**Kick-off: cryogenic pick-off arm**

Our observatory's instrument group is building an infrared multi-object spectrograph. It needs 24 motorised pick-off arms and a spare, 25 in one year. Each arm takes the light of one galaxy from the focal plane and hands it to a fixed port, so that many galaxies can be observed at once.

**Light.** The f/15 beam comes from above and focuses 106 mm above the mounting plate. Each arm picks a patch 1.6 mm square anywhere within 11° either side of its centreline, 128 to 253 mm from its port. The light leaves vertically through the 17 mm port. Its path length must not change with the arm's position, and heat radiation from outside the telescope pupil must be blocked.

**Performance**
- Aim within 40 µm, whichever way gravity pulls as the instrument turns.
- Reach any point within 75 s.
- Drive against 30 N along the arm and 3 N m about the port, from 24 V.
- Hold position with the power off.
- Survive a 20 N sideways knock at the tip.
- Report any touch between arms.

**Room**
- Footprint on the plate: a wedge 55 mm wide 120 mm ahead of the port and 125 mm wide 290 mm behind it.
- Height: 205 mm above the plate.
- Never more than 90 mm from the centreline.
- The last 50 mm before the pick-off point: at most 12 mm wide.
- Mass: 4 kg.

**Interfaces.** The plate has six M5 threads under 5.5 mm counterbores 11 mm deep, and two 4 mm dowels on the centreline, 50 mm ahead of the port and 185 mm behind it. Wiring arrives on one 25-way D connector. No fastener may drop into the instrument.

**Environment.** Vacuum at 115 K, with bench tests in warm air.

This is a premium product; performance comes before cost. We have a general precision workshop with machining, sheet metal, welding, printing and assembly, and suppliers for castings, mouldings, gears, heat treatment, coatings, springs and electronics.

The designer's answer:

## A moving pick-off and a port that stands still

The port is fixed and the field is a sector around it, so I put a vertical pivot on the port and slide the pick-off radially. Light that comes down the pivot does not move when the arm swings.

| Question | Chosen | Alternative | Why it loses |
|---|---|---|---|
| Covering the field | Swing and radial slide | Two equal folding links | Reaching 253 mm takes 126.5 mm each. At 128 mm the elbow stands √(126.5² − 64²) = 109 mm aside; 90 is allowed |
| Constant light path | Roof mirror at half speed, on the same screw | Its own motor | Adds 170 g and wiring; 1 mm out of step changes the path by 2 mm |
| Turning the arm | Fine screw, slider and slotted lever | 100:1 worm on a 200-step motor | One step is 0.018°, or 79 µm at 253 mm |

The tip mirror stands 126 mm above the plate and turns the light rearwards, to a focus 20 mm behind it. An f = 200 mm lens in the tube images the pupil. Two roof mirrors return the beam 17 mm lower, and a fold mirror sends it down the pivot. When the tube retracts 125 mm, the roof moves back 62.5 mm, so the path changes by −125 + 2 × 62.5 = 0. A cold stop just over 200 mm from the lens blocks stray heat. The pupil image on it is 200/15 = 13.3 mm wide; a 14 mm opening would leave a rim of 0.3 mm open to that heat. So the stop opens to 0.95 × 13.3 = 12.7 mm, 0.3 mm inside the image all round. If the tube tilts by 1 mrad on its carriage, the image moves by up to 2 × 200/1000 = 0.4 mm; 0.3 mm thus covers 0.75 mrad, or 16 µm over the carriage's 22 mm.

## A pivot with a beam through it

A fixed hollow post with a 17 mm bore carries two 25 × 37 × 7 bearings, 49 mm apart. A wave spring preloads them with 60 N. The sleeve round them carries the head, the lever and the counterweight. Post, sleeve and bearing rings are all hardenable stainless, so they shrink together. The journals and seats are ground, because play here becomes aiming error.

## Swing: small steps, no backlash

An M6 × 0.5 screw moves a slider, whose 6 mm roller runs in a slot slanted 40° in the lever. The working lever is 93 mm at mid-range, but 52 mm at one end and 187 at the other. I size the drive for the short end.

A spring keeps the roller on one flank. It pulls 31 to 60 N at 27 mm, or 0.8 to 1.6 N m. At the peak load of 5 N m the roller presses on the slot with 6.6 N m / 0.041 m = 160 N. That is about 700 MPa on a 4 mm wide contact, so the flanks are hardened to 52 HRC.

## Reach: one screw, two leads

The front of the radial screw is M6 × 1 and moves the tube. The rear is M6 × 0.5 and moves the roof mirror. Both nuts are split, and a plunger spreads each to remove backlash. Tube and roof run on two carriages of one size 7 rail.

| Axis | Torque needed, friction 0.15 | Available |
|---|---|---|
| Swing, 3 N m | (3 + 1.6)/0.052 = 88 N; × 2.84 mm × 0.20 = 0.05 N m | about 0.09 N m from a cold, running motor (estimate) |
| Swing, 5 N m peak | 0.07 N m | the same |
| Radial, 30 N | about 0.04 N m with nut drag | the same |
| Radial, 90 N peak | about 0.08 N m | the same |

## A slender tip that must survive a knock

The tube tapers from 16 mm to 8 mm, and the tip holder is 9.6 mm wide. A 20 N knock acts 194 mm ahead of the tube's carriage and puts 3.9 N m on it; its rating is about 4.8. The tube sees about 21 MPa where its bore steps up. The laminate sleeve behind it sees 20 N × 166 mm / 120 mm³ = 28 MPa at its spigot. The tube's metal yields near 275 MPa; the laminate's grade, and its strength at 115 K beside the terminals' holes, must be settled before release.

## Steel beside aluminium at 115 K

The guide beam is steel, like its rail. The truss above it is aluminium, for low mass, and shrinks about 0.3 mm more over 166 mm. Its rear end therefore slides on two bronze sleeves. The head flange sits on dowels in radial slots, so it shrinks about the axis. The swing rail is tight only at its middle screw; disc springs hold the others.

## Pieces for one lot of 25

Moulds and patterns do not pay at this volume, so shapes suit a cutter, a lathe or a laser.

| Pieces | Material | Process and what it asks |
|---|---|---|
| Base, drive blocks, deck, cradle, saddle, mirror plate | 6061 | Milled; inside corners rounded for the cutter |
| Side plate | 6061 | Laser; flat, 3 mm |
| Head block, truss, motor mount, tube carrier | 6061, black | Milled; truss hollowed from below, then pierced |
| Head flange, cable spool | 6061, black | Turned |
| Taper tube | 6061 | Drilled in steps from both ends, taper-turned |
| Mirrors | 6061, gilt | Fly-cut, nickel-plated, polished |
| Post, sleeve | 420 stainless | Turned, hardened, ground |
| Swing lever, guide beam | 420 stainless | Milled; only the lever's slot is hardened |
| Lead screws | 304 stainless | Turned against the tailstock; PTFE film |
| Split nuts; truss sleeves | Phosphor bronze | Milled, tapped, slit; turned |
| Counterweight | Phosphor bronze | Milled |
| Tube's root sleeve | Phenolic laminate | Turned |
| Boards | FR4 | Etched |

Bought parts include the motors, rails, bearings, couplings, cam follower, lens, wave and disc springs, switches, LVDT position sensors and connectors. Bearings, rails and screws run on dry films.

## Wires across two moving axes

The 25-way inlet feeds a base board with one 15-way socket for each axis. The arm's harness loops round the pivot and follows the truss. Step counts start from a datum switch, and an LVDT confirms each move.

The laminate sleeve insulates the tube, so a touch on metal can be read electrically. Its flat cable runs round a spool on the half-speed carriage, which keeps its length constant.

## Building and removing it

The post goes on the base first, then sleeve and bearings. The swing drive is built aside, set on two dowels and bolted from below. Head, radial stage, tube and truss follow, then the radial motor, counterweight and wiring. The tip mirror is bonded through an alignment telescope before the truss closes the arm, and takes up the remaining optical error. The lamp for this is stopped to f/17, so that its pupil image, 200/17 = 11.8 mm, shows whole inside the cold stop. For service the whole arm comes off on six captive screws.

## Check against the brief

| Target | Verdict |
|---|---|
| ±11°, 128 to 253 mm | Met; hard stops lie beyond both |
| Constant path, fixed port | Met by layout, but for errors in the screw's leads, to be tested; the beam is 15.4 mm where it leaves the base |
| Pupil blocking | To be tested, warm and cold: the 12.7 mm stop lies 0.3 mm inside the 13.3 mm pupil image all round, but the image's whole wander, with roof, pivot and shrinkage, is not yet known |
| 40 µm aim | To be tested. Steps are at most 12 µm in swing and 5 µm radially; bearing play may add ±30 µm at the limits of the fits; the arm's sag as gravity turns and the threads' pitch error are still to be worked out and added |
| 75 s | To be tested cold; 62.5 s at 2 mm/s needs 120 rpm; the swing's 78 turns take 39 s at that speed, so both axes must run together |
| 30 N, 3 N m, 24 V | To be tested cold; torque suffices by estimate |
| Hold unpowered | To be tested. At a friction of 0.05 the coarse thread relies on nut drag and motor detent |
| 20 N knock | Missed on paper, and to be tested once mended; the carriage has a margin of 1.2, but the swing drive has none: 20 N × 253 mm = 5.1 N m against its peak of 5 |
| Touch report | Missed in part: the tube and its tip are sensed, the guide beam with its LVDT, tube carrier, head, truss with its harness, radial motor with its plug, and counterweight are not |
| Footprint | Met by the base; 34 mm wide at the nose, 96 at the tail, 260 mm behind the port. Open for the counterweight, which swings 8 mm above the plate, up to 156 mm ahead of the port and, at the hard stop, 44 mm aside: unless the observatory keeps that room free, it must be reshaped |
| 205 mm high | Met, 183 with wires |
| 90 mm aside | Met, under 80 at the hard stop |
| 12 mm tip | Met, under 10 |
| 4 kg | 3.6 estimated; to be weighed |
| No loose fasteners | Met for the six mounting screws, which are captive; many of the arm's own screws have no lock yet, and are to be tested once they do |
| Plate threads, dowels, 25-way inlet | Met |
| Vacuum at 115 K, warm bench | To be tested |
| Cost | Not costed |

Five weak spots stay open. The cold stop cuts off 1 − 0.95² = 10 % of the light, at the pupil's edge; I have to ask the observatory whether it can spare that. Lathe-cut lead threads carry pitch error that step counting cannot see; each screw must be measured and its aiming error corrected in the controller, which cannot correct a mismatch between the two leads. The bronze counterweight leaves about 0.2 N m unbalanced at mid-stroke, where a heavy tungsten alloy could balance it. An outside torque above 0.8 N m can shift the roller to its other flank, and the tip by up to 0.03 mm × 253/41 = 0.19 mm; if the 40 µm must hold under such a torque, the spring must be stronger. At peak radial load the cold motor has little to spare.

Three changes are not yet in the model that follows, and all hold up its release:

1. Raise the swing drive's peak load above 5.1 N m, with a margin: work out the follower's stud, the slider's carriage and the screw's bearings, and enlarge what falls short, at some cost in mass.
2. Fit bare metal strips, insulated from the arm, outermost wherever a neighbour can touch the guide beam, its LVDT, the tube carrier, head, truss, harness, radial motor, its plug or the counterweight, and wire them to the tube's touch line. None may sit on the carrier itself, which clears the head by 0.5 mm; check the added width against the 90 mm and the carrier's path.
3. Lock every screw and nut that has no epoxy yet: aluminium shrinks more than steel, so screws that clamp it slacken in the cold.

design.py (build123d, millimetres) builds the pieces and their assembly, and ends with product, the parts list, where each made piece names the folder of its shop programs. Its other words: bodies: what moves as one, the first standing still; joins: how the copies of a body hold; joints: a tree, each at 0 in the pose drawn; stops: copies that meet at the end of a range; loops: pins that close a linkage; couples: gears, screws, belts and cables; followers: pushed along until they touch; springs: their two ends; cables: drawn only; order: each copy with the way it comes from, and how far; show: about six seconds of the product at work; along: threaded on before the wire is fixed; tube: a soft hose that may be pinched shut; part_of: the larger machine; yearly: how many are made in a year; spec: the ratings, loads, sizes and flows of such a product; drives: what moves each axis; tools: tool points with their payload; tolerances: datums, sizes and fits that matter, by piece. Part 1 of 4:

FILE: design.py
"""Cryogenic pick-off arm: a swing about the vertical pivot, a radial slide, and a roof mirror that follows the slide at half speed."""
import functools
import math
from typing import NamedTuple

from build123d import *


UP, DOWN, NEAR, FAR, FRONT, REAR = (0, 0, 1), (0, 0, -1), (0, -1, 0), (0, 1, 0), (-1, 0, 0), (1, 0, 0)
LEAD_IN = 0.3
FIT = 0.04  # clearance of a spigot, taken off the shaft
PRESS = 0.03  # interference of a turned press fit
SLIP = 0.01  # play of a dowel in the piece that it locates
# What lies in a groove, or between lips or cheeks, is pushed against one flank as it is screwed fast; all the play is at the other.
KEY, KEY_PLAY, LIP = 0.8, 0.2, 1.5  # depth and play of the grooves that locate rails, tenons and nuts, and the wall beside them
DOWEL_HOLE, DOWEL_D, DOWEL_L, PIN_HOLE, PIN_D, PIN_L = 3, 3.01, 6, 2, 2.01, 10  # ISO 2338 m6, at the top of their tolerance, pressed into holes of the nominal size
COLD_PLAY = 0.02  # an aluminium seat closes this much on its 9 mm steel bearing at 115 K
CORNER = 2.2  # inside corners left by a 4 mm cutter
BIG_CORNER = 4.2  # and by an 8 mm one
PITCH = {2: 0.4, 2.5: 0.45, 3: 0.5, 4: 0.7, 5: 0.8, 6: 1}  # ISO 261 coarse
CLEARANCE = {2: 2.2, 2.5: 2.7, 3: 3.4, 4: 4.5}  # ISO 273
COUNTERBORE = {2: 4.2, 2.5: 5, 3: 6, 5: 9.5}
CAP_HEAD = {2: (3.8, 1.5), 2.5: (4.5, 2), 3: (5.5, 2.5), 4: (7, 3), 5: (8.5, 4)}  # ISO 4762: head, key
SUNK_HEAD = 2.24  # ISO 10642, times the thread

# Axes
SWING = 11
STROKE, STROKE_LEFT = 125, 3
OVERRUN = 1  # hard stops lie this far beyond the travel of slider and trombone, and beyond the tube's full reach
COARSE, FINE = 1, 0.5  # leads of the M6 screws; their fit, 6G/6e, leaves at least 0.07 for the 0.06 that the dry film takes
TUBE_Z, SCREW_Z, DRIVE_Z = 133, 158, 38  # heights of the tube, the radial screw and the swing screw
RETURN_DROP = 17  # return beam below the tube
# Light: the f/15 beam comes to a focus 20 behind the tip mirror. With its 1.6 mm patch it is 11.4 across at the lens, 12.8 at the roof,
# 13.1 at the fold and 15.4 where it leaves the base. The lens images the pupil on the cold stop, which is 5 % smaller, so that the image can wander
FOCAL_RATIO, LENS_FOCUS, BEAM_BORE = 15, 200, 17

# Base
BASE_Z, BASE_T = 7, 10
BASE_TOP = BASE_Z + BASE_T
BASE_EDGE = [(-106, 17), (30, 33), (160, 45), (260, 48)]  # x, half width
BASE_CORNER = 5
SEAT_D, SEAT_DEPTH, SEAT_BREAK = 59, 1.5, (-14, 6)
CAPTIVE_AT = [(x, side * y) for x, y in ((-73, 14.5), (46, 28.5), (163, 36)) for side in (-1, 1)]
# The segment plate's M5 holes are counterbored 5.5 x 11, so that a screw has left the base's thread before it starts in the plate's
CAPTIVE_THREAD, CAPTIVE_NECK, CAPTIVE_NECK_D, CAPTIVE_SINK = 10, 14, 3.6, 5
LOCATOR_D, LOCATOR_DEPTH, LOCATOR_X, LOCATOR_SLOT_X, LOCATOR_SLOT = 4, 6, -50, 185, 7  # dowels of the segment plate
BASE_SINK = 4

# Pivot
POST_Z = BASE_TOP - SEAT_DEPTH
POST_FLANGE_D, POST_FLANGE_T, POST_BOLT_R = 58, 4, 24.5
POST_SPIGOT_D, POST_SPIGOT, POST_SHOULDER_D = 22, 4, 28
POST_THREAD_D, POST_PITCH, POST_THREAD, POST_RELIEF_D, POST_RELIEF = 24, 1, 5, 22.4, 2
BEARING_BORE, BEARING_D, BEARING_W, BEARING_SPLIT, BEARING_SPAN = 25, 37, 7, 28.8, 49  # 6805
PRELOAD_T, RING_NUT_D, RING_NUT_T, RING_NUT_PIN_R, RING_NUT_PIN = 1.5, 34, 6, 14.5, 2.5
STOP_D, STOP_T, STOP_SEAT_D, STOP_SEAT, STOP_APERTURE = 20, 1, 18, 4, 0.95 * LENS_FOCUS / FOCAL_RATIO
SLEEVE_Z, SLEEVE_H, SLEEVE_D = 28, 68, 42
FLANGE_D, TOP_FLANGE_D, FLANGE_T, BOLT_R = 62, 60, 3, 27
SLEEVE_BORE, SPIGOT = 34, 2
LEVER_BOLTS, BLOCK_BOLTS, SPRING_ANGLE, HEAD_BOLTS = (0, 60, 120, 240, 300), (168, 192), 274, (15, 158, 202, 345)
LEVER_DOWEL, HEAD_DOWELS, HEAD_SLOT = 90, (90, 220, 320), 5  # the head's dowels stand in radial slots, so that its flange shrinks about the axis without turning
JOURNAL_LOW = SLEEVE_Z - POST_Z
JOURNAL_HIGH = JOURNAL_LOW + BEARING_SPAN + BEARING_W + PRELOAD_T  # the ring nut is tightened on this shoulder
POST_JOURNAL_D = BEARING_BORE - 0.01  # g5, so that the spring can move the upper bearing
JOURNAL_BAND, SEAT_FIT = [-0.006, 0.003], "JS5"  # the limits of that g5, and the fit of the sleeve's seats: play here lets the tip shift as gravity turns
POST_H = JOURNAL_HIGH + POST_RELIEF + POST_THREAD
PRELOAD_Z = SLEEVE_Z + BEARING_SPAN + BEARING_W
FLANGE_TOP = SLEEVE_Z + FLANGE_T

# Swing lever: the slider's roller runs in a slanted slot
LEVER_T, LEVER_RING_D, LEVER_BAR, LEVER_BOSS = 4, 60, 15, 14
SLIDER_X, SLOT_ANGLE, SLOT_ENDS = 78, 40, (-21, 33)
ROLLER_D, ROLLER_PLAY, ROLLER_GAP = 6, 0.03, 0.5
SLIDER_FROM, SLIDER_TO = (SLIDER_X * math.sin(math.radians(SLOT_ANGLE)) / math.sin(math.radians(SLOT_ANGLE + a)) for a in (SWING, -SWING))

# Counterweight and backlash spring
BLOCK_X, BLOCK_L, BLOCK_W, BLOCK_H = -35, 13, 22, 16
ROD_Z, ROD_L, ROD_IN_BLOCK = 36, 100, 11
WEIGHT_X, WEIGHT_L, WEIGHT_STRAIGHT, WEIGHT_W, WEIGHT_NOSE, WEIGHT_Z, WEIGHT_H, WEIGHT_THREAD = -108.5, 47, 13, 38, 6, 15, 33, 22
# The spring pulls 31 to 60 N, 0.8 to 1.6 N m on the pivot: three times the worst unbalance. Up to 0.8 N m from outside, the roller stays on its flank.
SPRING_Z, SPRING_D, SPRING_WIRE, SPRING_COILS = 45, 8, 1.4, 42
SPRING_HOOK = 10.3  # open half hooks on straight legs stand this far off the end coils; a bobbin slips in sideways, and needs 5.9 of the mouth
SPRING_MOUTH, SPRING_FREE = SPRING_HOOK - (SPRING_D - SPRING_WIRE) / 2, (SPRING_COILS + 1) * SPRING_WIRE + 2 * SPRING_HOOK  # from hook to hook, at the middle of the wire
BOBBIN_D, BOBBIN_NECK_D, BOBBIN_NECK, BOBBIN_RIM = 7, 4.8, 1.85, 1  # the spring's hook lies in the neck
ANCHOR_AT = (92, -15)  # the spring passes 1 clear of the key in the hold-down screw beside it

# Parts that both lead screws share
SCREW_D, JOURNAL_D, COLLAR_D, COLLAR, SCREW_END_D, SCREW_FLAT, SCREW_FLAT_L, CENTRE_HOLE = 6, 4, 4.8, 1.5, 3, 0.3, 6, 1.6
SMALL_D, SMALL_W, SMALL_FLANGE_D, SMALL_FLANGE, SMALL_SPLIT, SMALL_PROUD = 9, 4, 10.3, 1, 5.6, 0.5  # F684 with a wide inner ring
HOUSING_T, FLOAT = 8, 0.5  # the plain 684 at the far end is bonded to its journal, and slides in its seat as the metals shrink
THRUST_PLAY = 0.5  # the locknut clamps both inner rings on a spacer, which lifts the rear flange this much; a wave spring between the outer rings gives the preload
RETAINER, RETAINER_T, RETAINER_CORNER, RETAINER_BORE, RETAINER_BOLT = (21, 13), 2.2, 3, 7.2, 7.3  # holds the front bearing by its flange, so that the ring lies dry and free in its seat
RETAINER_GAP, RETAINER_PLAY = 0.2, 0.2  # it stands this far off the housing, so that its screws always nip the flange; and the play of its recess
RETAINER_FACE = RETAINER_T + RETAINER_GAP
SPACER_BORE, SPACER_D, WAVE_BORE, WAVE_D = 4.1, 5.5, 6.8, 8.8
JOURNAL_END, LOCK_END, SCREW_END = 9, 12.5, 20  # from the housing's front face
COUPLING_X, COUPLING_L, COUPLING_D, COUPLING_SET = 13, 16, 13, 3
MOTOR_X = 32
NUT_HALF, NUT_SLIT, NUT_FREE, NUT_HINGE, NUT_W, NUT_TOP, NUT_BOTTOM, NUT_BOLTS = 7, 4, 5.5, 0.5, 16, 6, -7.5, 11.4
NUT_END = NUT_HALF / 2 + NUT_SLIT + NUT_FREE  # from the middle of the fixed half
NUT_PLUNGER_AT, NUT_STOP_AT, NUT_STOP_L, NUT_STOP_CLEAR = (-5, 3), (5.4, -4.4), 20, 3.5
PLUNGER_L, PLUNGER_BALL, PLUNGER_OUT = 9, 2.5, 0.5  # its ball is pressed in 0.3, and pushes with 16 N
RAIL_W, RAIL_H, RAIL_WAIST, RAIL_PITCH, RAIL_HOLE, RAIL_SINK = 7, 4.8, 5.8, 15, 2.4, 2.3  # miniature rail, size 7
CARRIAGE_H, CARRIAGE_GAP, CARRIAGE_W, CARRIAGE_L, CARRIAGE_STEEL, CARRIAGE_THREAD = 8, 1.5, 17, 30.8, 21.8, 2.5
CARRIAGE_BOLT_X, CARRIAGE_BOLT_Y = 6.5, 6
CARRIAGE_BOLTS = [(x, y) for x in (-CARRIAGE_BOLT_X, CARRIAGE_BOLT_X) for y in (-CARRIAGE_BOLT_Y, CARRIAGE_BOLT_Y)]
SWITCH_L, SWITCH_H, SWITCH_T, SWITCH_FOOT, SWITCH_BOLTS, SWITCH_PIN_X, SWITCH_PIN_D, SWITCH_FREE, SWITCH_PUSH = 12.8, 6.5, 5.8, 1.5, 6.5, -1.5, 1.6, 5.9, 0.6
SWITCH_TAGS = (-5.08, 0, 5.08)
# Each switch is set in slots: with the cam's flat over it, it is pushed home on a 0.1 feeler and tightened. That leaves SWITCH_PUSH, whatever the sizes between them.
SWITCH_SET, SWITCH_NUT, SWITCH_NUT_T = 0.6, (11.5, 5), 3  # the slots' reach each way; the tapped strip under the swing switch
SWITCH_SLOT = (2 * SWITCH_SET, CLEARANCE[2])
SWITCH_PLATE_T, SWITCH_PLATE_FOOT, SWITCH_PLATE_LUG, SWITCH_PLATE_SLOTS = 1.5, 3, (6.5, 17, 11.5), [(9, 7.5), (13.5, 7.5)]  # carries the radial switch; its lug: from, to, top
DISC_D, DISC_H = 8, 0.5  # disc springs, as pressed

# Motors: NEMA 14
MOTOR_W, MOTOR_L, MOTOR_CAP, MOTOR_END, MOTOR_CHAMFER = 35, 34, 6, 7, 4
MOTOR_BOLT, MOTOR_THREAD, MOTOR_PILOT_D, MOTOR_PILOT, SHAFT_D, SHAFT_L, SHAFT_FLAT, SHAFT_TAIL = 13, 4.5, 22, 2, 5, 11, 0.5, 8
MOTOR_BOLTS = [(a, b) for a in (-MOTOR_BOLT, MOTOR_BOLT) for b in (-MOTOR_BOLT, MOTOR_BOLT)]

# Swing drive; y and z from its screw
DRIVE_FLOOR, DRIVE_CLEAR = BASE_TOP - DRIVE_Z, -9
WALL_Y, WALL_T, WALL_FOOT_X, WALL_REAR_Z = 17, 5, 120, 16
NOSE_X, NOSE_L, NOSE_Y, NOSE_TOP = 36, 10, -7, 25
NOSE_BOLTS_Z, SWING_STOP_AT, NOSE_DECK_BOLT = (0, 19), (-3, 8.5), (-2.5, 16.5)
BULKHEAD_X, BULKHEAD_WING, BULKHEAD_WING_Y = 134, (-14, 12), -14
BULKHEAD_BOLTS_Z, BULKHEAD_DECK_Y, BULKHEAD_FEET = (-7, 0), (-10, 7.5), [(4, 10), (4, -8), (-8, -21)]
BULKHEAD_DOWELS = [(4, 2), (6, -23)]
GROOVE_Y = WALL_Y + KEY  # the upper flank of one groove along the wall lines up the rail with the tenons of nose block, bulkhead and motor plate
TENON_Y = GROOVE_Y - KEY_PLAY  # the tenons stand clear of its floor, so that their shoulders seat
MOTOR_PLATE_T, MOTOR_PLATE_BOLTS_Z, MOTOR_PLATE_FEET_Y, MOTOR_PLATE_SINK = 6, (-7.5, 7.5), (-7, 7), 3
SWING_MOTOR_X = BULKHEAD_X + MOTOR_X
SIDE_Y, SIDE_T, SIDE_X, SIDE_L, SIDE_TOP, SIDE_FLAT, SIDE_REAR_Z, SIDE_NOTCH = -28.5, 3, 100, 53, 27, 20, 13, (12, 3)
SIDE_DECK_BOLT, SIDE_LOW_BOLTS, SIDE_LOW_Z, SIDE_CLIP = (107, 19), (124.5, 141.5), -7.5, (126, 14.5)
SIDE_VENTS, SIDE_VENT_D = [(112, 19), (116, -17), (149, -17)], 2.2
DECK_X, DECK_Z, DECK_T, DECK_TIP_Y, DECK_STEP_X = NOSE_X + NOSE_L, 12, 5, 2, 112
DECK_SLOT_AT, DECK_SLOT, DECK_PEEP_AT, DECK_PEEP_D = (94, -10), (13, 4.5), (72, -6), 4
SKIRT_CLIP_X, CLIP_Z = 84, 21.5
SKIRT_ANGLE = math.degrees(math.atan2(NOSE_Y - SIDE_Y, SIDE_X - DECK_X))
SWING_RAIL_X, SWING_RAIL_L = 84.5, 75
SLIDER_L, SLIDER_W, SLIDER_BOTTOM, SLIDER_TOP, SLIDER_BORE, SLIDER_RAMP, SLIDER_SINK = 20, 18, -9.5, 11, 7, (2, 1), 2 + KEY
SLIDER_TAIL_T, SLIDER_ARM, SLIDER_ARM_Z = 3, 5, (-2.5, 1.8)  # the arm passes 1.2 under the spring
SLIDER_NUT_X, SLIDER_TAIL = (SLIDER_L + NUT_HALF) / 2, SLIDER_L / 2 + NUT_HALF + LIP
SWING_SWITCH_AT = (112.5, -SLIDER_W / 2 + SWITCH_PUSH - SWITCH_FREE)

# LVDTs
LVDT_D, LVDT_BORE, CORE_D, CORE_THREAD = 9.5, 3, 2, 6
SWING_LVDT_X, SWING_LVDT_L, SWING_LVDT_Y, SWING_CORE_L, SWING_LVDT_SET_X = 118, 104, -22.5, 100, 133  # each core is centred in its coils at mid-stroke
RADIAL_LVDT_X, RADIAL_LVDT_L, RADIAL_LVDT_Y, RADIAL_LVDT_Z, RADIAL_CORE_L, BOOT_L = 72, 146, -17, 140, 125, 15
TIE_X, TIE_W, TIE_T, TIE_EYE, TIE_HEAD = (-59, -30), 1.6, 0.5, 2, 2.5
TIE_DROP = (LVDT_D + TIE_EYE) / 2 + TIE_T
HARNESS_TIE_X, HARNESS_EYE = (38, 46.5), 3.6  # two more bind the harness to the truss's lower chord

# Head; z from the table
HEAD_FLANGE_Z, HEAD_FLANGE_T, HEAD_FLANGE_BORE = SLEEVE_Z + SLEEVE_H, 5, 18
HEAD_Z = HEAD_FLANGE_Z + HEAD_FLANGE_T
HEAD_FRONT, HEAD_REAR, HEAD_HALF, HEAD_SHOULDER_Z = -22, 18, 23, 151.5
HEAD_FLOOR, HEAD_NEAR_WALL, HEAD_FAR_WALL, HEAD_TONGUE_Z = 4, -10, 17.5, 167
HEAD_BOLT_X, HEAD_BOLT_Y = (-16, 12), 20.25
HEAD_PAD, HEAD_PAD_Z, HEAD_WINDOW, HEAD_WINDOW_Z, HEAD_WINDOW_DEPTH = 2, (129, 141.5), (32, 3.2), 143.2, 4
HEAD_RECESS, HEAD_RECESS_Z, HEAD_RECESS_DEPTH = (26, 38), 125, 1.5
HOOD_BOLTS_X, HOOD_BOLT_Z, LVDT_SET_Z = (-8.5, 8.5), 161.5, 139
BEAM_BOLTS_X, BEAM_BOLT_Z, BEAM_BOLT_SINK, BEAM_PIN_X = (-11.5, 0, 11.5), 148, 2, 5.8
BEAM_PIN_SLOT = (1, PIN_D + FIT)  # the ledge sets the beam's height; the pin stands in an upright slot, and only sets it lengthwise
FOLD_Z = TUBE_Z - RETURN_DROP
FOLD_BOLTS, FOLD_PIVOT = [(-13, 3.5), (12, 3.5)], (-4.5, 1.5)  # x, z from the mirror's centre
FOLD_PINS, FOLD_JACK = [(-4, 8.7), (0, -8.7)], (0, 3)  # an M2 in the jacking hole pushes the mirror off its pins
FOLD_PLATE, FOLD_PLATE_H, FOLD_PLATE_T, FOLD_HALF, FOLD_BACK, LAND = (-17, 16), 21, 3, 7.5, -9, 0.5

# Truss; z from the radial screw
TRUSS_INSIDE, TRUSS_TOP, TRUSS_BOTTOM, TRUSS_ROOF = 20, 17, -13, 3
HOOD_TOP, HOOD_ROOF, HOOD_END, HOOD_RECESS, HOOD_RECESS_DEPTH = 15, 4, 22, (34, 22), 1
SEAM_X, SEAM = 17.3, 0.5  # hood and truss are one piece, with a vee where they meet
# The truss shrinks 0.3 more than the steel beam. Its rear end carries the cradle on two sleeves that slide in level slots; the screws clamp the sleeves alone.
SLIDE_D, SLIDE_BORE, SLIDE_L, SLIDE_PLAY, SLIDE_TRAVEL = 4.6, 3, 3.6, 0.05, (-0.4, 0.8)  # a sleeve finds its height on its screw before that is tightened
CRADLE_PLAY, CRADLE_LEAD_IN = 0.25, 0.5  # on each side, between the walls of the truss
CRADLE_SIDE = TRUSS_INSIDE - CRADLE_PLAY
BUSH_AT, BUSH_D, BUSH_BORE, BUSH_GRIP = (2, 7.5), 5, 3.4, 0.1  # in the far wall of the hood
MOUNT_T, MOUNT_BOTTOM, MOUNT_CHAMFER = 8, -20, 4
MOUNT_LUG, MOUNT_LUG_Y, MOUNT_LUG_T, MOUNT_BOLT = 17, 11, 5, (-13, 15.5)
WINDOW_X, WINDOW_PITCH, WINDOW_COUNT, WINDOW_BASE, WINDOW_H, CHORD, WINDOW_END = 38.5, 20, 7, 27.5, 24, 4.5, 164
ROOF_WINDOWS = [[(28, -19), (42, -19), (28, 16)], [(52, -14), (78, -14), (78, 14), (52, 14)], [(89, -19), (103, -19), (89, 6)],
                [(89, 19), (108, -15), (149, 19)], [(112, -19), (180, -19), (180, 19), (158, 19)]]

# Radial stage; z from its screw
GUIDE_FRONT, GUIDE_REAR, GUIDE_HALF, GUIDE_BOTTOM, GUIDE_TOP = -97, 150, 12, -15.5, -5.5
GUIDE_WALL, GUIDE_FLOOR, GUIDE_END, GUIDE_END_Z, GUIDE_BOLT_Y, GUIDE_BOLT_Z = 3, 2.5, 10, -8, (-5.5, 5.5), -12
RADIAL_MOTOR_X = GUIDE_REAR + MOTOR_X
RADIAL_RAIL_X, RADIAL_RAIL_L = 29, 210
CHEEK_Y, CHEEK_GAP = CARRIAGE_W / 2 + LIP, 0.5  # carrier and saddle lie against their carriages with the nearer of two cheeks, which run in a rebate of the beam
RAIL_Z = GUIDE_BOTTOM + GUIDE_FLOOR
SADDLE_Z, SADDLE_T, SADDLE_L = RAIL_Z + CARRIAGE_H, 4, 20
FRONT_PLATE_T, FRONT_PLATE_SINK, BOSS_R = 5, 2.5, 6.5
CRADLE_L, CRADLE_TOP, CRADLE_HALF, CRADLE_BOLT = 20, -7, 10.5, (16.5, -9.5)
COARSE_END, THREAD_GAP = 50, 6
CARRIER_X, TROMBONE_X = -56, 48
WEB_Y, WEB_T, CARRIER_RING_R, GROOVE_W, GROOVE_DEPTH = 13.5, 3.5, 9, 7.2, 2.5
CLAMP_SLIT, CLAMP_Y, CLAMP_DROP, CARRIER_PIN_X = 1, 11.5, 3, 6
LINK_L, LINK_T, LINK_NECK, LINK_PAD, LINK_W, LINK_GAP = 30, 1, 7, 6, 16.6, 7.4
SADDLE_NEAR, SADDLE_RAIL_Y, SADDLE_TAIL, LEG_T, LEG_Y, LEG_END, SADDLE_BOLTS_X = -19.5, -10, 32, 4, -13, -21, (-3, 3)
RADIAL_SWITCH_AT = (121.5, -18)
CAM_Z = RADIAL_SWITCH_AT[1] + SWITCH_FREE - SWITCH_PUSH
MIRROR_PLATE_TOP = SADDLE_Z + SADDLE_T + LIP
CAM = [(4, CAM_Z), (12, CAM_Z), (16, CAM_Z + 1.5), (16, MIRROR_PLATE_TOP)]  # presses the datum switch
MIRROR_PLATE_EDGE = [(-10, MIRROR_PLATE_TOP), (-10, -8), (-20, -18), (-20, -51), (-13, -51), (0, -38), (0, -22)]
MIRROR_PLATE_STEP = -16.5
# The collision line's flat cable runs round a spool on the trombone. That moves at half speed, so both legs stay straight and are only ever pulled
FLAT, FLAT_PITCH = 0.2, 1.5  # its thickness and the distance of its two cores; it is 3 wide
SPOOL_D, SPOOL_W, SPOOL_FLANGE_D, SPOOL_FLANGE, SPOOL_SINK = 10, 3.6, 12.6, 1, 2  # the mirror plate is its far flange
SPOOL_Z = HOOD_TOP - HOOD_ROOF - FLAT - SPOOL_D / 2

# Optics
ROOF_X, ROOF_L, ROOF_W, ROOF_T, ROOF_CHAMFER, ROOF_BOLTS = 35, 19, 16, 5, 2.5, (-4.5, 4.5)
VEE_FROM, VEE_TO = 2, 14.5  # both roof mirrors are pushed against one 90 degree pad, which touches them from here to here ahead of the roof's ridge
TIP_X, TIP_HALF, TIP_W = -250, 4, 7
HOLDER_X, HOLDER_W, HOLDER_Z, HOLDER_LIP, HOLDER_LIP_Z = (5, 18), 9.6, -7.5, 1, 2.5
TUBE_X, TUBE_L, TUBE_TIP_D, TUBE_TIP, TUBE_D, TUBE_ROOT = -240, 156, 8, 8, 16, 12
TUBE_BORES, TUBE_TIP_BORE = [(12, 50), (10, 84), (8.4, 98)], 6.4  # diameter, depth from the root: they follow the f/15 beam
TIP_PIN_X, TIP_PIN_L, PIN_GAP = 4, 4, 0.2  # a pin in a keyway clocks the holder on the tube, and another the tube in its carrier
SOCKET_D, SOCKET, GLUE_GAP = 14, 8, 0.06
TERMINALS, TERMINAL_SHANK, TERMINAL_H = (2, 5.5), 1.8, 2.5  # from the floor of the socket; they also pin the tube to its sleeve
LENS_D, LENS_T, LENS_CLEAR, LENS_SAG, LENS_PLAY, LENS_SPRING = 12.7, 2.5, 11.5, 0.2, 0.1, 0.5
ROOT_L, ROOT_D, ROOT_BORE = 54, 15, 12
ROOT_COLLAR_D, ROOT_COLLAR = 17.5, 4  # stops against the carrier
ROOT_X = TUBE_X + TUBE_L - SOCKET

# Boards, connectors and clips
BOARD_T, BOARD_CORNER = 1.6, 2
JUNCTION, JUNCTION_SPACER = (45, 44), 3
JUNCTION_BOLTS = [(x, y) for x in (-19, 19) for y in (-18.5, 18.5)]
ARM_JUNCTION_AT, BASE_JUNCTION_AT = (65, 0), (135.5, -5.5)
KEY_HOLE_D, KEY_HOLE_AT = CLEARANCE[2.5], (SWING_LVDT_SET_X - BASE_JUNCTION_AT[0], SWING_LVDT_Y - BASE_JUNCTION_AT[1])  # a key reaches the LVDT's screw through board and deck
FILTER_X, HEADER_X, TRUNK_X = (-16.5, 4), (-10, -2.5), 13
FILTER, HEADER, HEADER_PLUG, TRUNK, TRUNK_PLUG, TRUNK_DEPTH = (4, 10, 7.5), (4.5, 18, 6), 1.5, (7, 18, 6), (11, 16, 5), 4
HEADER_PINS = range(-7, 8, 2)
BASE_BOARD_X, BASE_BOARD, BASE_BOARD_NOTCH, BASE_BOARD_SPACER = 229, (60, 88), (10, 44), 3
BASE_BOARD_BOLTS = [(x, side * y) for x, y in ((-25, 38), (11, 20)) for side in (-1, 1)]
ARM_SOCKET_AT, SWING_SOCKET_AT, INLET_AT = (5, -36), (1, 36), (23.5, 0)
D_SIZES = {9: (30.8, 25, 16.3), 15: (39.1, 33.3, 24.6), 25: (53, 47, 38.3)}  # IEC 60807: flange, fixing centres, shell
D_FLANGE_W, D_FLANGE_T, D_SHELL_W, D_SHELL_H, D_WALL, D_PITCH, D_ROWS, D_BODY, D_TALL_BODY, D_PLUG_BODY = 12.5, 0.8, 7.8, 6, 0.4, 2.77, 2.84, 5, 9, 4
D_HOOD, D_CUP, D_REAR_MORE, D_REAR_W = 14, 1.5, 3, 10.7  # the rear shell is this much longer than the front one
BRACKET_FROM, BRACKET_TO, BRACKET_T, BRACKET_SOCKET, BRACKET_WINDOW = 8, 32.5, 2, 25, (11.4, 20)
CLIP_W, CLIP_T, CLIP_TAB, CLIP_REACH, CLIP_R, CLIP_CURL, CLIP_HOLE = 7, 0.5, 3.5, 7.5, 2, 270, 3.2
BLOCK_CLIP_X, HEAD_CLIP_ANGLE = -31.5, 330


class Holes(NamedTuple):
    """Like holes: their mouths, the side they are drilled from, and their sizes."""
    at: list
    way: tuple
    d: float
    depth: float
    through: bool = True
    pitch: float = 0
    reamed: bool = False
    counterbore: tuple = ()
    countersink: float = 0

    @property
    def drill(self):
        return round(self.d - self.pitch, 2)

    @property
    def drill_depth(self):
        return self.depth + (0 if self.through else 2 * self.pitch + self.reamed)


def clear(m, at, way, depth, sunk=0):
    return Holes(at, way, CLEARANCE[m], depth, counterbore=(COUNTERBORE[m], sunk) if sunk else ())


def countersunk(m, at, way, depth):
    return Holes(at, way, CLEARANCE[m], depth, countersink=SUNK_HEAD * m)


def tapped(m, at, way, depth, pitch=0):
    return Holes(at, way, m, depth, pitch=pitch or PITCH[m])


def blind(m, at, way, depth):
    return Holes(at, way, m, depth, through=False, pitch=PITCH[m])


def reamed(d, at, way, depth, through=True):
    return Holes(at, way, d, depth, through, reamed=True)


def polar(r, angles, z=0):
    return [(r * math.cos(math.radians(a)), r * math.sin(math.radians(a)), z) for a in angles]


def facing(at, way):
    """A place at `at` whose z points along `way`."""
    return Plane(at, z_dir=way).location


BELOW, ABOVE = (Align.CENTER, Align.CENTER, Align.MAX), (Align.CENTER, Align.CENTER, Align.MIN)


def drill(*groups):
    """Cuts holes into the part that is being built."""
    for h in groups:
        with Locations(*[facing(p, h.way) for p in h.at]):
            Cylinder(h.d / 2, h.depth, align=BELOW, mode=Mode.SUBTRACT)
            if h.drill_depth > h.depth:
                Cylinder(h.drill / 2 - 0.1 * h.reamed, h.drill_depth, align=BELOW, mode=Mode.SUBTRACT)
            if h.counterbore:
                Cylinder(h.counterbore[0] / 2, h.counterbore[1], align=BELOW, mode=Mode.SUBTRACT)
            if mouth := h.countersink or h.reamed * (h.d + 2 * LEAD_IN):
                Cone(h.d / 2, mouth / 2, (mouth - h.d) / 2, align=BELOW, mode=Mode.SUBTRACT)


def block(x, y, z, mode=Mode.ADD):
    """A box between two values on each axis."""
    with Locations((sum(x) / 2, sum(y) / 2, sum(z) / 2)):
        Box(abs(x[1] - x[0]), abs(y[1] - y[0]), abs(z[1] - z[0]), mode=mode)


def outline(points, radius=0, corners=None):
    """A polygon whose corners, or those listed, are rounded."""
    with BuildSketch() as sketch:
        Polygon(*points, align=None)
        if radius:
            fillet([v for v in sketch.vertices() if corners is None or any(math.dist((v.X, v.Y), c) < 0.01 for c in corners)], radius)
    return sketch.sketch


def turned(profile):
    """A body of revolution about z from its (diameter, z) corners."""
    with BuildPart() as part:
        with BuildSketch(Plane.XZ):
            Polygon(*[(d / 2, z) for d, z in profile], align=None)
        revolve(axis=Axis.Z)
    return part.part


def across(y):
    """The x-z plane at y; what is extruded from it grows toward the viewer."""
    return Plane.XZ.offset(-y)


def keyway(plane, start, end):
    """Cuts the way of a small pin outward from `plane`, between two places on its x axis."""
    with BuildSketch(plane) as slot:
        with Locations(((start + end) / 2, 0)):
            SlotCenterToCenter(end - start, PIN_D + SLIP)
    extrude(slot.sketch, PIN_L, mode=Mode.SUBTRACT)


C, C2 = LEAD_IN, 2 * LEAD_IN

# ---------------------------------------------------------------- base and pivot

POST_BOLTS = polar(POST_BOLT_R, (45, 135, 225, 315))
MOTOR_PLATE_X = SWING_MOTOR_X - MOTOR_PLATE_T
DRIVE_FEET = [(BULKHEAD_X + x, y) for x, y in BULKHEAD_FEET] + [(MOTOR_PLATE_X + MOTOR_PLATE_T / 2, y) for y in MOTOR_PLATE_FEET_Y]
DRIVE_DOWELS = [(BULKHEAD_X + x, y) for x, y in BULKHEAD_DOWELS]
BASE_HOLES = [
    Holes([(x, y, BASE_T) for x, y in CAPTIVE_AT], UP, 5, BASE_T, pitch=PITCH[5], counterbore=(COUNTERBORE[5], CAPTIVE_SINK)),
    reamed(POST_SPIGOT_D, [(0, 0, BASE_T - SEAT_DEPTH)], UP, BASE_T - SEAT_DEPTH),
    tapped(4, [(x, y, BASE_T - SEAT_DEPTH) for x, y, _ in POST_BOLTS], UP, BASE_T - SEAT_DEPTH),
    tapped(3, [(BASE_BOARD_X + x, y, BASE_T) for x, y in BASE_BOARD_BOLTS], UP, BASE_T),
    clear(3, [(x, y, 0) for x, y in DRIVE_FEET], DOWN, BASE_T, BASE_SINK),
    reamed(LOCATOR_D, [(LOCATOR_X, 0, 0)], DOWN, LOCATOR_DEPTH, through=False),
    reamed(DOWEL_HOLE, [(x, y, BASE_T) for x, y in DRIVE_DOWELS], UP, DOWEL_L / 2, through=False)]


def make_base_plate():
    edge = [(x, -y) for x, y in BASE_EDGE] + BASE_EDGE[::-1]
    with BuildPart() as base:
        extrude(outline(edge, BASE_CORNER, [p for p in edge if p[0] in (BASE_EDGE[0][0], BASE_EDGE[-1][0])]), BASE_T, UP)
        with BuildSketch(Plane.XY.offset(BASE_T)):
            Circle(SEAT_D / 2)
            with Locations((sum(SEAT_BREAK) / 2, 0)):
                Rectangle(SEAT_BREAK[1] - SEAT_BREAK[0], 2 * SEAT_D)
        extrude(amount=-SEAT_DEPTH, mode=Mode.SUBTRACT)
        with BuildSketch():
            with Locations((LOCATOR_SLOT_X, 0)):
                SlotOverall(LOCATOR_SLOT, LOCATOR_D + FIT)
        extrude(amount=LOCATOR_DEPTH, mode=Mode.SUBTRACT)
        drill(*BASE_HOLES)
    return base.part


POST_OUTSIDE = [(POST_SPIGOT_D - FIT - C2, -POST_SPIGOT), (POST_SPIGOT_D - FIT, C - POST_SPIGOT), (POST_SPIGOT_D - FIT, 0), (POST_FLANGE_D, 0),
                (POST_FLANGE_D, POST_FLANGE_T - C), (POST_FLANGE_D - C2, POST_FLANGE_T), (POST_SHOULDER_D, POST_FLANGE_T), (POST_SHOULDER_D, JOURNAL_LOW),
                (POST_JOURNAL_D, JOURNAL_LOW), (POST_JOURNAL_D, JOURNAL_HIGH - C), (BEARING_BORE - C2, JOURNAL_HIGH), (POST_RELIEF_D, JOURNAL_HIGH),
                (POST_RELIEF_D, JOURNAL_HIGH + POST_RELIEF), (POST_THREAD_D, JOURNAL_HIGH + POST_RELIEF), (POST_THREAD_D, POST_H - 0.7), (POST_THREAD_D - 1.4, POST_H)]
POST_INSIDE = [(STOP_SEAT_D + C2, POST_H), (STOP_SEAT_D, POST_H - C), (STOP_SEAT_D, POST_H - STOP_SEAT), (BEAM_BORE, POST_H - STOP_SEAT), (BEAM_BORE, -POST_SPIGOT)]
POST_HOLES = [clear(4, POST_BOLTS, DOWN, POST_FLANGE_T)]


def make_pivot_post():
    with BuildPart() as post:
        add(turned(POST_OUTSIDE + POST_INSIDE))
        drill(*POST_HOLES)
    return post.part


SLEEVE_OUTSIDE = [(SLEEVE_D - FIT - C2, -SPIGOT), (SLEEVE_D - FIT, C - SPIGOT), (SLEEVE_D - FIT, 0), (FLANGE_D - C2, 0), (FLANGE_D, C), (FLANGE_D, FLANGE_T), (SLEEVE_D, FLANGE_T),
                  (SLEEVE_D, SLEEVE_H - FLANGE_T), (TOP_FLANGE_D, SLEEVE_H - FLANGE_T), (TOP_FLANGE_D, SLEEVE_H - C), (TOP_FLANGE_D - C2, SLEEVE_H)]
SLEEVE_INSIDE = [(BEARING_D + 1, SLEEVE_H), (BEARING_D, SLEEVE_H - 0.5), (BEARING_D, BEARING_SPAN), (SLEEVE_BORE, BEARING_SPAN),
                 (SLEEVE_BORE, BEARING_W), (BEARING_D, BEARING_W), (BEARING_D, 0.5 - SPIGOT), (BEARING_D + 1, -SPIGOT)]
LOW_BOLTS = (*LEVER_BOLTS, *BLOCK_BOLTS, SPRING_ANGLE)
SLEEVE_HOLES = [*[clear(3, polar(BOLT_R, LOW_BOLTS, z), way, FLANGE_T) for z, way in ((0, DOWN), (SLEEVE_H, UP))],  # the upper flange repeats the lower one's holes, to let a driver through
                tapped(3, polar(BOLT_R, HEAD_BOLTS, SLEEVE_H), UP, FLANGE_T)]
SLEEVE_DOWEL_HOLES = [reamed(DOWEL_D + SLIP, polar(BOLT_R, [LEVER_DOWEL]), DOWN, FLANGE_T), reamed(DOWEL_HOLE, polar(BOLT_R, HEAD_DOWELS, SLEEVE_H), UP, FLANGE_T)]


def make_pivot_sleeve():
    with BuildPart() as sleeve:
        add(turned(SLEEVE_OUTSIDE + SLEEVE_INSIDE))
        drill(*SLEEVE_HOLES, *SLEEVE_DOWEL_HOLES)
    return sleeve.part


RING_NUT_OUTSIDE = [(RING_NUT_D, 0), (RING_NUT_D, RING_NUT_T - C), (RING_NUT_D - C2, RING_NUT_T)]
RING_NUT_HOLES = [Holes(polar(RING_NUT_PIN_R, (0, 180), RING_NUT_T), UP, RING_NUT_PIN, 3, through=False)]


def make_ring_nut():
    with BuildPart() as nut:
        add(turned(RING_NUT_OUTSIDE + [(POST_THREAD_D, RING_NUT_T), (POST_THREAD_D, 0)]))
        drill(*RING_NUT_HOLES)
    return nut.part


STOP_OUTSIDE = [(STOP_SEAT_D - GLUE_GAP - C2, 1 - STOP_SEAT), (STOP_SEAT_D - GLUE_GAP, 1 + C - STOP_SEAT), (STOP_SEAT_D - GLUE_GAP, 0), (STOP_D, 0), (STOP_D, STOP_T)]
STOP_INSIDE = [(STOP_APERTURE, STOP_T), (STOP_APERTURE, STOP_T - C), (STOP_APERTURE + 2, 1 - STOP_SEAT)]


def make_cold_stop():
    return turned(STOP_OUTSIDE + STOP_INSIDE)


LEVER_HOLES = [reamed(SLEEVE_D, [(0, 0, 0)], UP, LEVER_T), tapped(3, polar(BOLT_R, LOW_BOLTS), UP, LEVER_T),
               reamed(DOWEL_HOLE, polar(BOLT_R, [LEVER_DOWEL]), UP, LEVER_T)]


def make_swing_lever(stock=0):
    """The slot is hardened to 52 HRC and ground; `stock` is what is left on its flanks until then. At the peak load the roller presses with 720 MPa, a third of what they bear."""
    slot = Location((SLIDER_X, 0), -SLOT_ANGLE) * Location((sum(SLOT_ENDS) / 2, 0))
    with BuildPart() as lever:
        with BuildSketch():
            Circle(LEVER_RING_D / 2)
            Rectangle(SLIDER_X, LEVER_BAR, align=(Align.MIN, Align.CENTER))
            with Locations(slot):
                SlotCenterToCenter(SLOT_ENDS[1] - SLOT_ENDS[0], LEVER_BOSS)
            offset(amount=BIG_CORNER)
            offset(amount=-BIG_CORNER)
            with Locations(slot):
                SlotCenterToCenter(SLOT_ENDS[1] - SLOT_ENDS[0], ROLLER_D + ROLLER_PLAY - 2 * stock, mode=Mode.SUBTRACT)
        extrude(amount=-LEVER_T)
        drill(*LEVER_HOLES)
    return lever.part


BLOCK_HOLES = [clear(3, [(x - BLOCK_X, y, BLOCK_H) for x, y, _ in polar(BOLT_R, BLOCK_BOLTS)], UP, BLOCK_H, 3),
               blind(3, [(BLOCK_CLIP_X - BLOCK_X, 0, BLOCK_H)], UP, 4.5), tapped(6, [(0, 0, ROD_Z - FLANGE_TOP)], FRONT, BLOCK_L)]


def make_weight_block():
    with BuildPart() as holder:
        block((0, BLOCK_L), (-BLOCK_W / 2, BLOCK_W / 2), (0, BLOCK_H))
        chamfer(holder.edges().filter_by(Axis.Z).group_by(Axis.X)[0], 1.5)
        drill(*BLOCK_HOLES)
    return holder.part


WEIGHT_HOLES = [blind(6, [(0, 0, ROD_Z - WEIGHT_Z)], REAR, WEIGHT_THREAD)]


def make_counterweight():
    side = [(0, WEIGHT_W / 2), (-WEIGHT_STRAIGHT, WEIGHT_W / 2), (-WEIGHT_L, WEIGHT_NOSE / 2)]
    with BuildPart() as weight:
        extrude(outline(side + [(x, -y) for x, y in side[::-1]]), WEIGHT_H, UP)
        drill(*WEIGHT_HOLES)
    return weight.part


POST_LENGTH, ANCHOR_LENGTH = (to_hook + BOBBIN_NECK / 2 + BOBBIN_RIM for to_hook in (SPRING_Z - FLANGE_TOP, DRIVE_Z + DECK_Z - SPRING_Z))


def bobbin_outside(length):
    low, high = length - BOBBIN_RIM - BOBBIN_NECK, length - BOBBIN_RIM
    return [(BOBBIN_D, 0), (BOBBIN_D, low), (BOBBIN_NECK_D, low), (BOBBIN_NECK_D, high), (BOBBIN_D, high), (BOBBIN_D, length - C), (BOBBIN_D - C2, length)]


def make_spring_post(length=POST_LENGTH):
    return turned(bobbin_outside(length) + [(CLIP_HOLE, length), (CLIP_HOLE, 0)])


def make_spring_anchor():
    return make_spring_post(ANCHOR_LENGTH)


SPRING_HOOKS = [Vector(polar(BOLT_R, [SPRING_ANGLE], SPRING_Z)[0]), Vector(*ANCHOR_AT, SPRING_Z)]
SPRING_WAY = (SPRING_HOOKS[1] - SPRING_HOOKS[0]).normalized()
SPRING_ENDS = [post + SPRING_WAY * side * (BOBBIN_NECK_D + SPRING_WIRE) / 2 for post, side in zip(SPRING_HOOKS, (-1, 1))]  # each hook bears on the far side of its neck
SPRING_FITTED = round((SPRING_ENDS[1] - SPRING_ENDS[0]).length, 2)


def make_backlash_spring():
    return make_ring(SPRING_D - 2 * SPRING_WIRE, SPRING_D, SPRING_FITTED)


# ---------------------------------------------------------------- lead screws and nuts

SHOULDER_Z = -SMALL_FLANGE - SMALL_PROUD
# The driven end, from the housing's front face: collar, journal, M4 for the locknut, end for the coupling
SCREW_TAIL = [(SCREW_D, SHOULDER_Z - COLLAR - 0.6), (COLLAR_D, SHOULDER_Z - COLLAR), (COLLAR_D, SHOULDER_Z), (JOURNAL_D, SHOULDER_Z), (JOURNAL_D, LOCK_END - 0.5),
              (SCREW_END_D - FIT / 2, LOCK_END), (SCREW_END_D - FIT / 2, SCREW_END - C), (SCREW_END_D - FIT / 2 - C2, SCREW_END)]


def screw_nose(face):
    """The journal in the floating bearing, whose seat begins at `face`."""
    d, end, shoulder = JOURNAL_D - FIT / 2, face + FLOAT, face + FLOAT + SMALL_W
    return [(d - C2, end), (d, end + C), (d, shoulder), (COLLAR_D, shoulder), (SCREW_D, shoulder + 0.6)]


SWING_NOSE, RADIAL_NOSE = screw_nose(NOSE_X - BULKHEAD_X), screw_nose(GUIDE_FRONT - FRONT_PLATE_T - GUIDE_REAR)
GAP_Z = COARSE_END - GUIDE_REAR  # the coarse thread runs out here, and the fine one a little further on


def lead_screw(profile):
    with BuildPart() as screw:
        add(turned([(0, profile[0][1] + CENTRE_HOLE / 2), (CENTRE_HOLE, profile[0][1]), *profile, (CENTRE_HOLE, SCREW_END), (0, SCREW_END - CENTRE_HOLE / 2)]))
        block((-SCREW_END_D, SCREW_FLAT - SCREW_END_D / 2), (-SCREW_END_D, SCREW_END_D), (SCREW_END - SCREW_FLAT_L, SCREW_END), Mode.SUBTRACT)
    return screw.part


def make_swing_screw():
    return lead_screw(SWING_NOSE + SCREW_TAIL)


def make_radial_screw():
    return lead_screw(RADIAL_NOSE + SCREW_TAIL)


SPACER_L = HOUSING_T + THRUST_PLAY - 2 * (SMALL_W - SMALL_FLANGE + SMALL_PROUD)


def make_bearing_spacer():
    return make_ring(SPACER_BORE, SPACER_D, SPACER_L)


RETAINER_THREADS = blind(2, [(0, side * RETAINER_BOLT, 0) for side in (-1, 1)], FRONT, 4.5)
RETAINER_HOLES = [Holes([(-RETAINER_GAP, 0, 0)], REAR, RETAINER_BORE, RETAINER_T, counterbore=(SMALL_FLANGE_D + RETAINER_PLAY, SMALL_FLANGE - RETAINER_GAP)),
                  countersunk(2, [(-RETAINER_FACE, y, z) for _, y, z in RETAINER_THREADS.at], FRONT, RETAINER_T)]


def make_bearing_retainer():
    """The housing's front face lies on x = 0. The two screws are set to 0.1 N m, and nip the flange with 500 N."""
    with BuildPart() as retainer:
        with BuildSketch(Plane.YZ.offset(-RETAINER_FACE)):
            RectangleRounded(*RETAINER, RETAINER_CORNER)
        extrude(amount=RETAINER_T)
        drill(*RETAINER_HOLES)
    return retainer.part


def nut_holes(lead):
    return [tapped(SCREW_D, [(NUT_END, 0, 0)], REAR, NUT_END + NUT_HALF / 2, lead), tapped(4, [(NUT_END, *NUT_PLUNGER_AT)], REAR, NUT_FREE),
            blind(2, [(0, side * NUT_BOLTS / 2, NUT_TOP) for side in (-1, 1)], UP, 6),
            tapped(3, [(-NUT_HALF / 2, *NUT_STOP_AT)], FRONT, NUT_HALF), Holes([(NUT_END, *NUT_STOP_AT)], REAR, NUT_STOP_CLEAR, NUT_FREE)]


def split_nut(lead):
    """The fixed half drives, and carries the hard stop. The free half hangs on a leaf; a spring plunger pushes it against the other flank with about 10 N."""
    with BuildPart() as nut:
        block((-NUT_HALF / 2, NUT_END), (-NUT_W / 2, NUT_W / 2), (NUT_BOTTOM, NUT_TOP))
        block((NUT_HALF / 2, NUT_HALF / 2 + NUT_SLIT), (-NUT_W, NUT_W), (NUT_BOTTOM + NUT_HINGE, NUT_TOP), Mode.SUBTRACT)
        drill(*nut_holes(lead))
    return nut.part


def make_coarse_nut():
    return split_nut(COARSE)


def make_fine_nut():
    return split_nut(FINE)


def rail_holes(length):
    count = int((length - RAIL_PITCH / 2) // RAIL_PITCH) + 1
    return [(k - (count - 1) / 2) * RAIL_PITCH for k in range(count)]


# ---------------------------------------------------------------- swing drive

WALL_BOLTS = ([(NOSE_X + NOSE_L / 2, z) for z in NOSE_BOLTS_Z] + [(BULKHEAD_X + HOUSING_T / 2, z) for z in BULKHEAD_BOLTS_Z]
              + [(MOTOR_PLATE_X + MOTOR_PLATE_T / 2, z) for z in MOTOR_PLATE_BOLTS_Z])
WALL_HOLES = [clear(3, [(x - NOSE_X, WALL_Y, z) for x, z in WALL_BOLTS if z], NEAR, WALL_T), clear(3, [(x - NOSE_X, GROOVE_Y, z) for x, z in WALL_BOLTS if not z], NEAR, WALL_T - KEY),
              clear(3, [(SWING_RAIL_X + x - NOSE_X, GROOVE_Y, 0) for x in rail_holes(SWING_RAIL_L)], NEAR, WALL_T - KEY)]


def tenon(length):
    """What stands in the wall's groove."""
    block((0, length), (WALL_Y, TENON_Y), (-RAIL_W / 2, RAIL_W / 2))


def wall_threads(x, heights, depth=6):
    """The one at z = 0 starts in the tenon."""
    return [blind(3, [(x, WALL_Y, z) for z in heights if z], FAR, depth)] + [blind(3, [(x, TENON_Y, z)], FAR, depth + TENON_Y - WALL_Y) for z in heights if not z]

def make_drive_wall():
    foot, end = WALL_FOOT_X - NOSE_X, SWING_MOTOR_X - NOSE_X
    edge = [(0, DRIVE_CLEAR), (foot, DRIVE_CLEAR), (foot, DRIVE_FLOOR), (end, DRIVE_FLOOR), (end, WALL_REAR_Z), (NOSE_L, NOSE_TOP), (0, NOSE_TOP)]
    with BuildPart() as wall:
        extrude(across(WALL_Y) * outline(edge, BIG_CORNER, [(foot, DRIVE_CLEAR)]), WALL_T, FAR)
        block((0, end), (WALL_Y, GROOVE_Y), (-RAIL_W / 2 - KEY_PLAY, RAIL_W / 2), Mode.SUBTRACT)
        drill(*WALL_HOLES)
    return wall.part


NOSE_HOLES = [reamed(SMALL_D + COLD_PLAY, [(0, 0, 0)], FRONT, NOSE_L), tapped(3, [(0, *SWING_STOP_AT)], FRONT, NOSE_L), clear(3, [(0, *NOSE_DECK_BOLT)], FRONT, NOSE_L),
              *wall_threads(NOSE_L / 2, NOSE_BOLTS_Z), blind(3, [(NOSE_L / 2, NOSE_Y, CLIP_Z)], NEAR, 6.5)]


def make_nose_block():
    with BuildPart() as nose:
        block((0, NOSE_L), (NOSE_Y, WALL_Y), (DRIVE_CLEAR, NOSE_TOP))
        tenon(NOSE_L)
        drill(*NOSE_HOLES)
    return nose.part


BULKHEAD_HOLES = [reamed(SMALL_D + COLD_PLAY, [(HOUSING_T, 0, 0)], REAR, HOUSING_T), tapped(3, [(HOUSING_T, *SWING_STOP_AT)], REAR, HOUSING_T),
                  reamed(LVDT_D, [(BULKHEAD_WING[1], SWING_LVDT_Y, 0)], REAR, BULKHEAD_WING[1] - BULKHEAD_WING[0]),
                  tapped(3, [(SWING_LVDT_SET_X - BULKHEAD_X, SWING_LVDT_Y, DECK_Z)], UP, DECK_Z - LVDT_D / 2 + 0.5),
                  blind(3, [(HOUSING_T / 2, y, DECK_Z) for y in BULKHEAD_DECK_Y], UP, 6), blind(3, [(x, y, DRIVE_FLOOR) for x, y in BULKHEAD_FEET], DOWN, 7),
                  *wall_threads(HOUSING_T / 2, BULKHEAD_BOLTS_Z), blind(3, [(x - BULKHEAD_X, SIDE_Y, SIDE_LOW_Z) for x in SIDE_LOW_BOLTS], NEAR, 6),
                  reamed(DOWEL_D + SLIP, [(x, y, DRIVE_FLOOR) for x, y in BULKHEAD_DOWELS], DOWN, DOWEL_L / 2 + 0.5, through=False), RETAINER_THREADS]


def make_bulkhead():
    (front, rear), y = BULKHEAD_WING, BULKHEAD_WING_Y
    edge = [(front, SIDE_Y), (rear, SIDE_Y), (rear, y), (HOUSING_T, y), (HOUSING_T, WALL_Y), (0, WALL_Y), (0, y), (front, y)]
    with BuildPart() as bulkhead:
        extrude(Plane.XY.offset(DRIVE_FLOOR) * outline(edge, 3.2, [(HOUSING_T, y), (0, y)]), DECK_Z - DRIVE_FLOOR, UP)
        tenon(HOUSING_T)
        drill(*BULKHEAD_HOLES)
    return bulkhead.part


MOTOR_PLATE_HOLES = [reamed(MOTOR_PILOT_D, [(MOTOR_PLATE_T, 0, 0)], REAR, MOTOR_PLATE_T), clear(3, [(0, y, z) for y, z in MOTOR_BOLTS], FRONT, MOTOR_PLATE_T, MOTOR_PLATE_SINK),
                     *wall_threads(MOTOR_PLATE_T / 2, MOTOR_PLATE_BOLTS_Z, 5.8), blind(3, [(MOTOR_PLATE_T / 2, y, DRIVE_FLOOR) for y in MOTOR_PLATE_FEET_Y], DOWN, 7)]


def make_motor_plate():
    with BuildPart() as plate:
        block((0, MOTOR_PLATE_T), (-WALL_Y, WALL_Y), (DRIVE_FLOOR, WALL_Y))
        tenon(MOTOR_PLATE_T)
        drill(*MOTOR_PLATE_HOLES)
    return plate.part


SIDE_BOLTS = [SIDE_DECK_BOLT] + [(x, SIDE_LOW_Z) for x in SIDE_LOW_BOLTS]
SIDE_HOLES = [clear(3, [(x - SIDE_X, -SIDE_T, z) for x, z in SIDE_BOLTS + [SIDE_CLIP]], NEAR, SIDE_T), Holes([(x - SIDE_X, -SIDE_T, z) for x, z in SIDE_VENTS], NEAR, SIDE_VENT_D, SIDE_T)]


def make_side_plate():
    x, z = SIDE_NOTCH
    edge = [(0, z), (x, z), (x, DRIVE_FLOOR), (SIDE_L, DRIVE_FLOOR), (SIDE_L, SIDE_REAR_Z), (SIDE_FLAT, SIDE_TOP), (0, SIDE_TOP)]
    with BuildPart() as plate:
        extrude(across(0) * outline(edge, CORNER, [SIDE_NOTCH]), SIDE_T, NEAR)
        drill(*SIDE_HOLES)
    return plate.part


SKIRT_WAY = (-math.sin(math.radians(SKIRT_ANGLE)), -math.cos(math.radians(SKIRT_ANGLE)), 0)
SKIRT_CLIP_Y = NOSE_Y - (SKIRT_CLIP_X - DECK_X) * math.tan(math.radians(SKIRT_ANGLE))
SWING_SWITCH_BOLTS = [(SWING_SWITCH_AT[0] + side * SWITCH_BOLTS / 2, SWING_SWITCH_AT[1]) for side in (-1, 1)]
DECK_TOP = DECK_Z + DECK_T
DECK_HOLES = [countersunk(3, [(BULKHEAD_X + HOUSING_T / 2 - DECK_X, y, DECK_TOP) for y in BULKHEAD_DECK_Y], UP, DECK_T),
              tapped(2.5, [(BASE_JUNCTION_AT[0] + x - DECK_X, BASE_JUNCTION_AT[1] + y, DECK_TOP) for x, y in JUNCTION_BOLTS], UP, DECK_T),
              Holes([(SWING_LVDT_SET_X - DECK_X, SWING_LVDT_Y, DECK_TOP)], UP, KEY_HOLE_D, DECK_T),
              Holes([(DECK_PEEP_AT[0] - DECK_X, DECK_PEEP_AT[1], NOSE_TOP)], UP, DECK_PEEP_D, NOSE_TOP - DECK_Z),
              blind(3, [(ANCHOR_AT[0] - DECK_X, ANCHOR_AT[1], DECK_Z)], DOWN, 7), blind(3, [(0, *NOSE_DECK_BOLT)], FRONT, 7),
              blind(3, [(x - DECK_X, SIDE_Y, z) for x, z in (SIDE_DECK_BOLT, SIDE_CLIP)], NEAR, 6), blind(3, [(SKIRT_CLIP_X - DECK_X, SKIRT_CLIP_Y, CLIP_Z)], SKIRT_WAY, 6.5)]


def make_deck():
    step, end = DECK_STEP_X - DECK_X, MOTOR_PLATE_X - DECK_X
    edge = [(0, NOSE_Y), (SIDE_X - DECK_X, SIDE_Y), (end, SIDE_Y), (end, WALL_Y), (step, WALL_Y), (0, DECK_TIP_Y)]
    with BuildPart() as deck:
        extrude(Plane.XY.offset(DECK_Z) * outline(edge), NOSE_TOP - DECK_Z, UP)
        block((step, end), (SIDE_Y, WALL_Y), (DECK_TOP, NOSE_TOP), Mode.SUBTRACT)
        with BuildSketch(Plane.XY.offset(DECK_Z)):
            with Locations((DECK_SLOT_AT[0] - DECK_X, DECK_SLOT_AT[1])):
                SlotOverall(*DECK_SLOT)
            with Locations(*[(x - DECK_X, y) for x, y in SWING_SWITCH_BOLTS]):
                SlotCenterToCenter(*SWITCH_SLOT, rotation=90)
        extrude(amount=NOSE_TOP - DECK_Z, mode=Mode.SUBTRACT)
        with BuildSketch(Plane.XY.offset(DECK_TOP)):  # room for the head of the switch's front screw
            with Locations((SWING_SWITCH_AT[0] - DECK_X, SWING_SWITCH_AT[1])):
                RectangleRounded(SWITCH_BOLTS + 2 * CORNER + C2, 2 * (SWITCH_SET + CORNER + C), CORNER)
        extrude(amount=NOSE_TOP - DECK_TOP, mode=Mode.SUBTRACT)
        drill(*DECK_HOLES)
    return deck.part


def switch_threads(thickness):
    return tapped(2, [(side * SWITCH_BOLTS / 2, 0, thickness) for side in (-1, 1)], UP, thickness)


def make_switch_nut(holes=True):
    with BuildPart() as strip:
        with BuildSketch():
            RectangleRounded(*SWITCH_NUT, 1)
        extrude(amount=SWITCH_NUT_T)
        if holes:
            drill(switch_threads(SWITCH_NUT_T))
    return strip.part


SLIDER_HOLES = [Holes([(-SLIDER_L / 2, 0, 0)], FRONT, SLIDER_BORE, SLIDER_L), tapped(2, [(-SLIDER_ARM / 2, SWING_LVDT_Y, 0)], FRONT, SLIDER_ARM),
                clear(2, [(x, -SLIDER_W / 2, z) for x, z in CARRIAGE_BOLTS], NEAR, SLIDER_W + KEY, SLIDER_SINK),
                clear(2, [(SLIDER_NUT_X, side * NUT_BOLTS / 2, NUT_TOP + SLIDER_TAIL_T) for side in (-1, 1)], UP, SLIDER_TAIL_T),
                tapped(3, [(0, 0, SLIDER_BOTTOM)], DOWN, -SLIDER_BOTTOM - SLIDER_BORE / 2 + 0.5)]
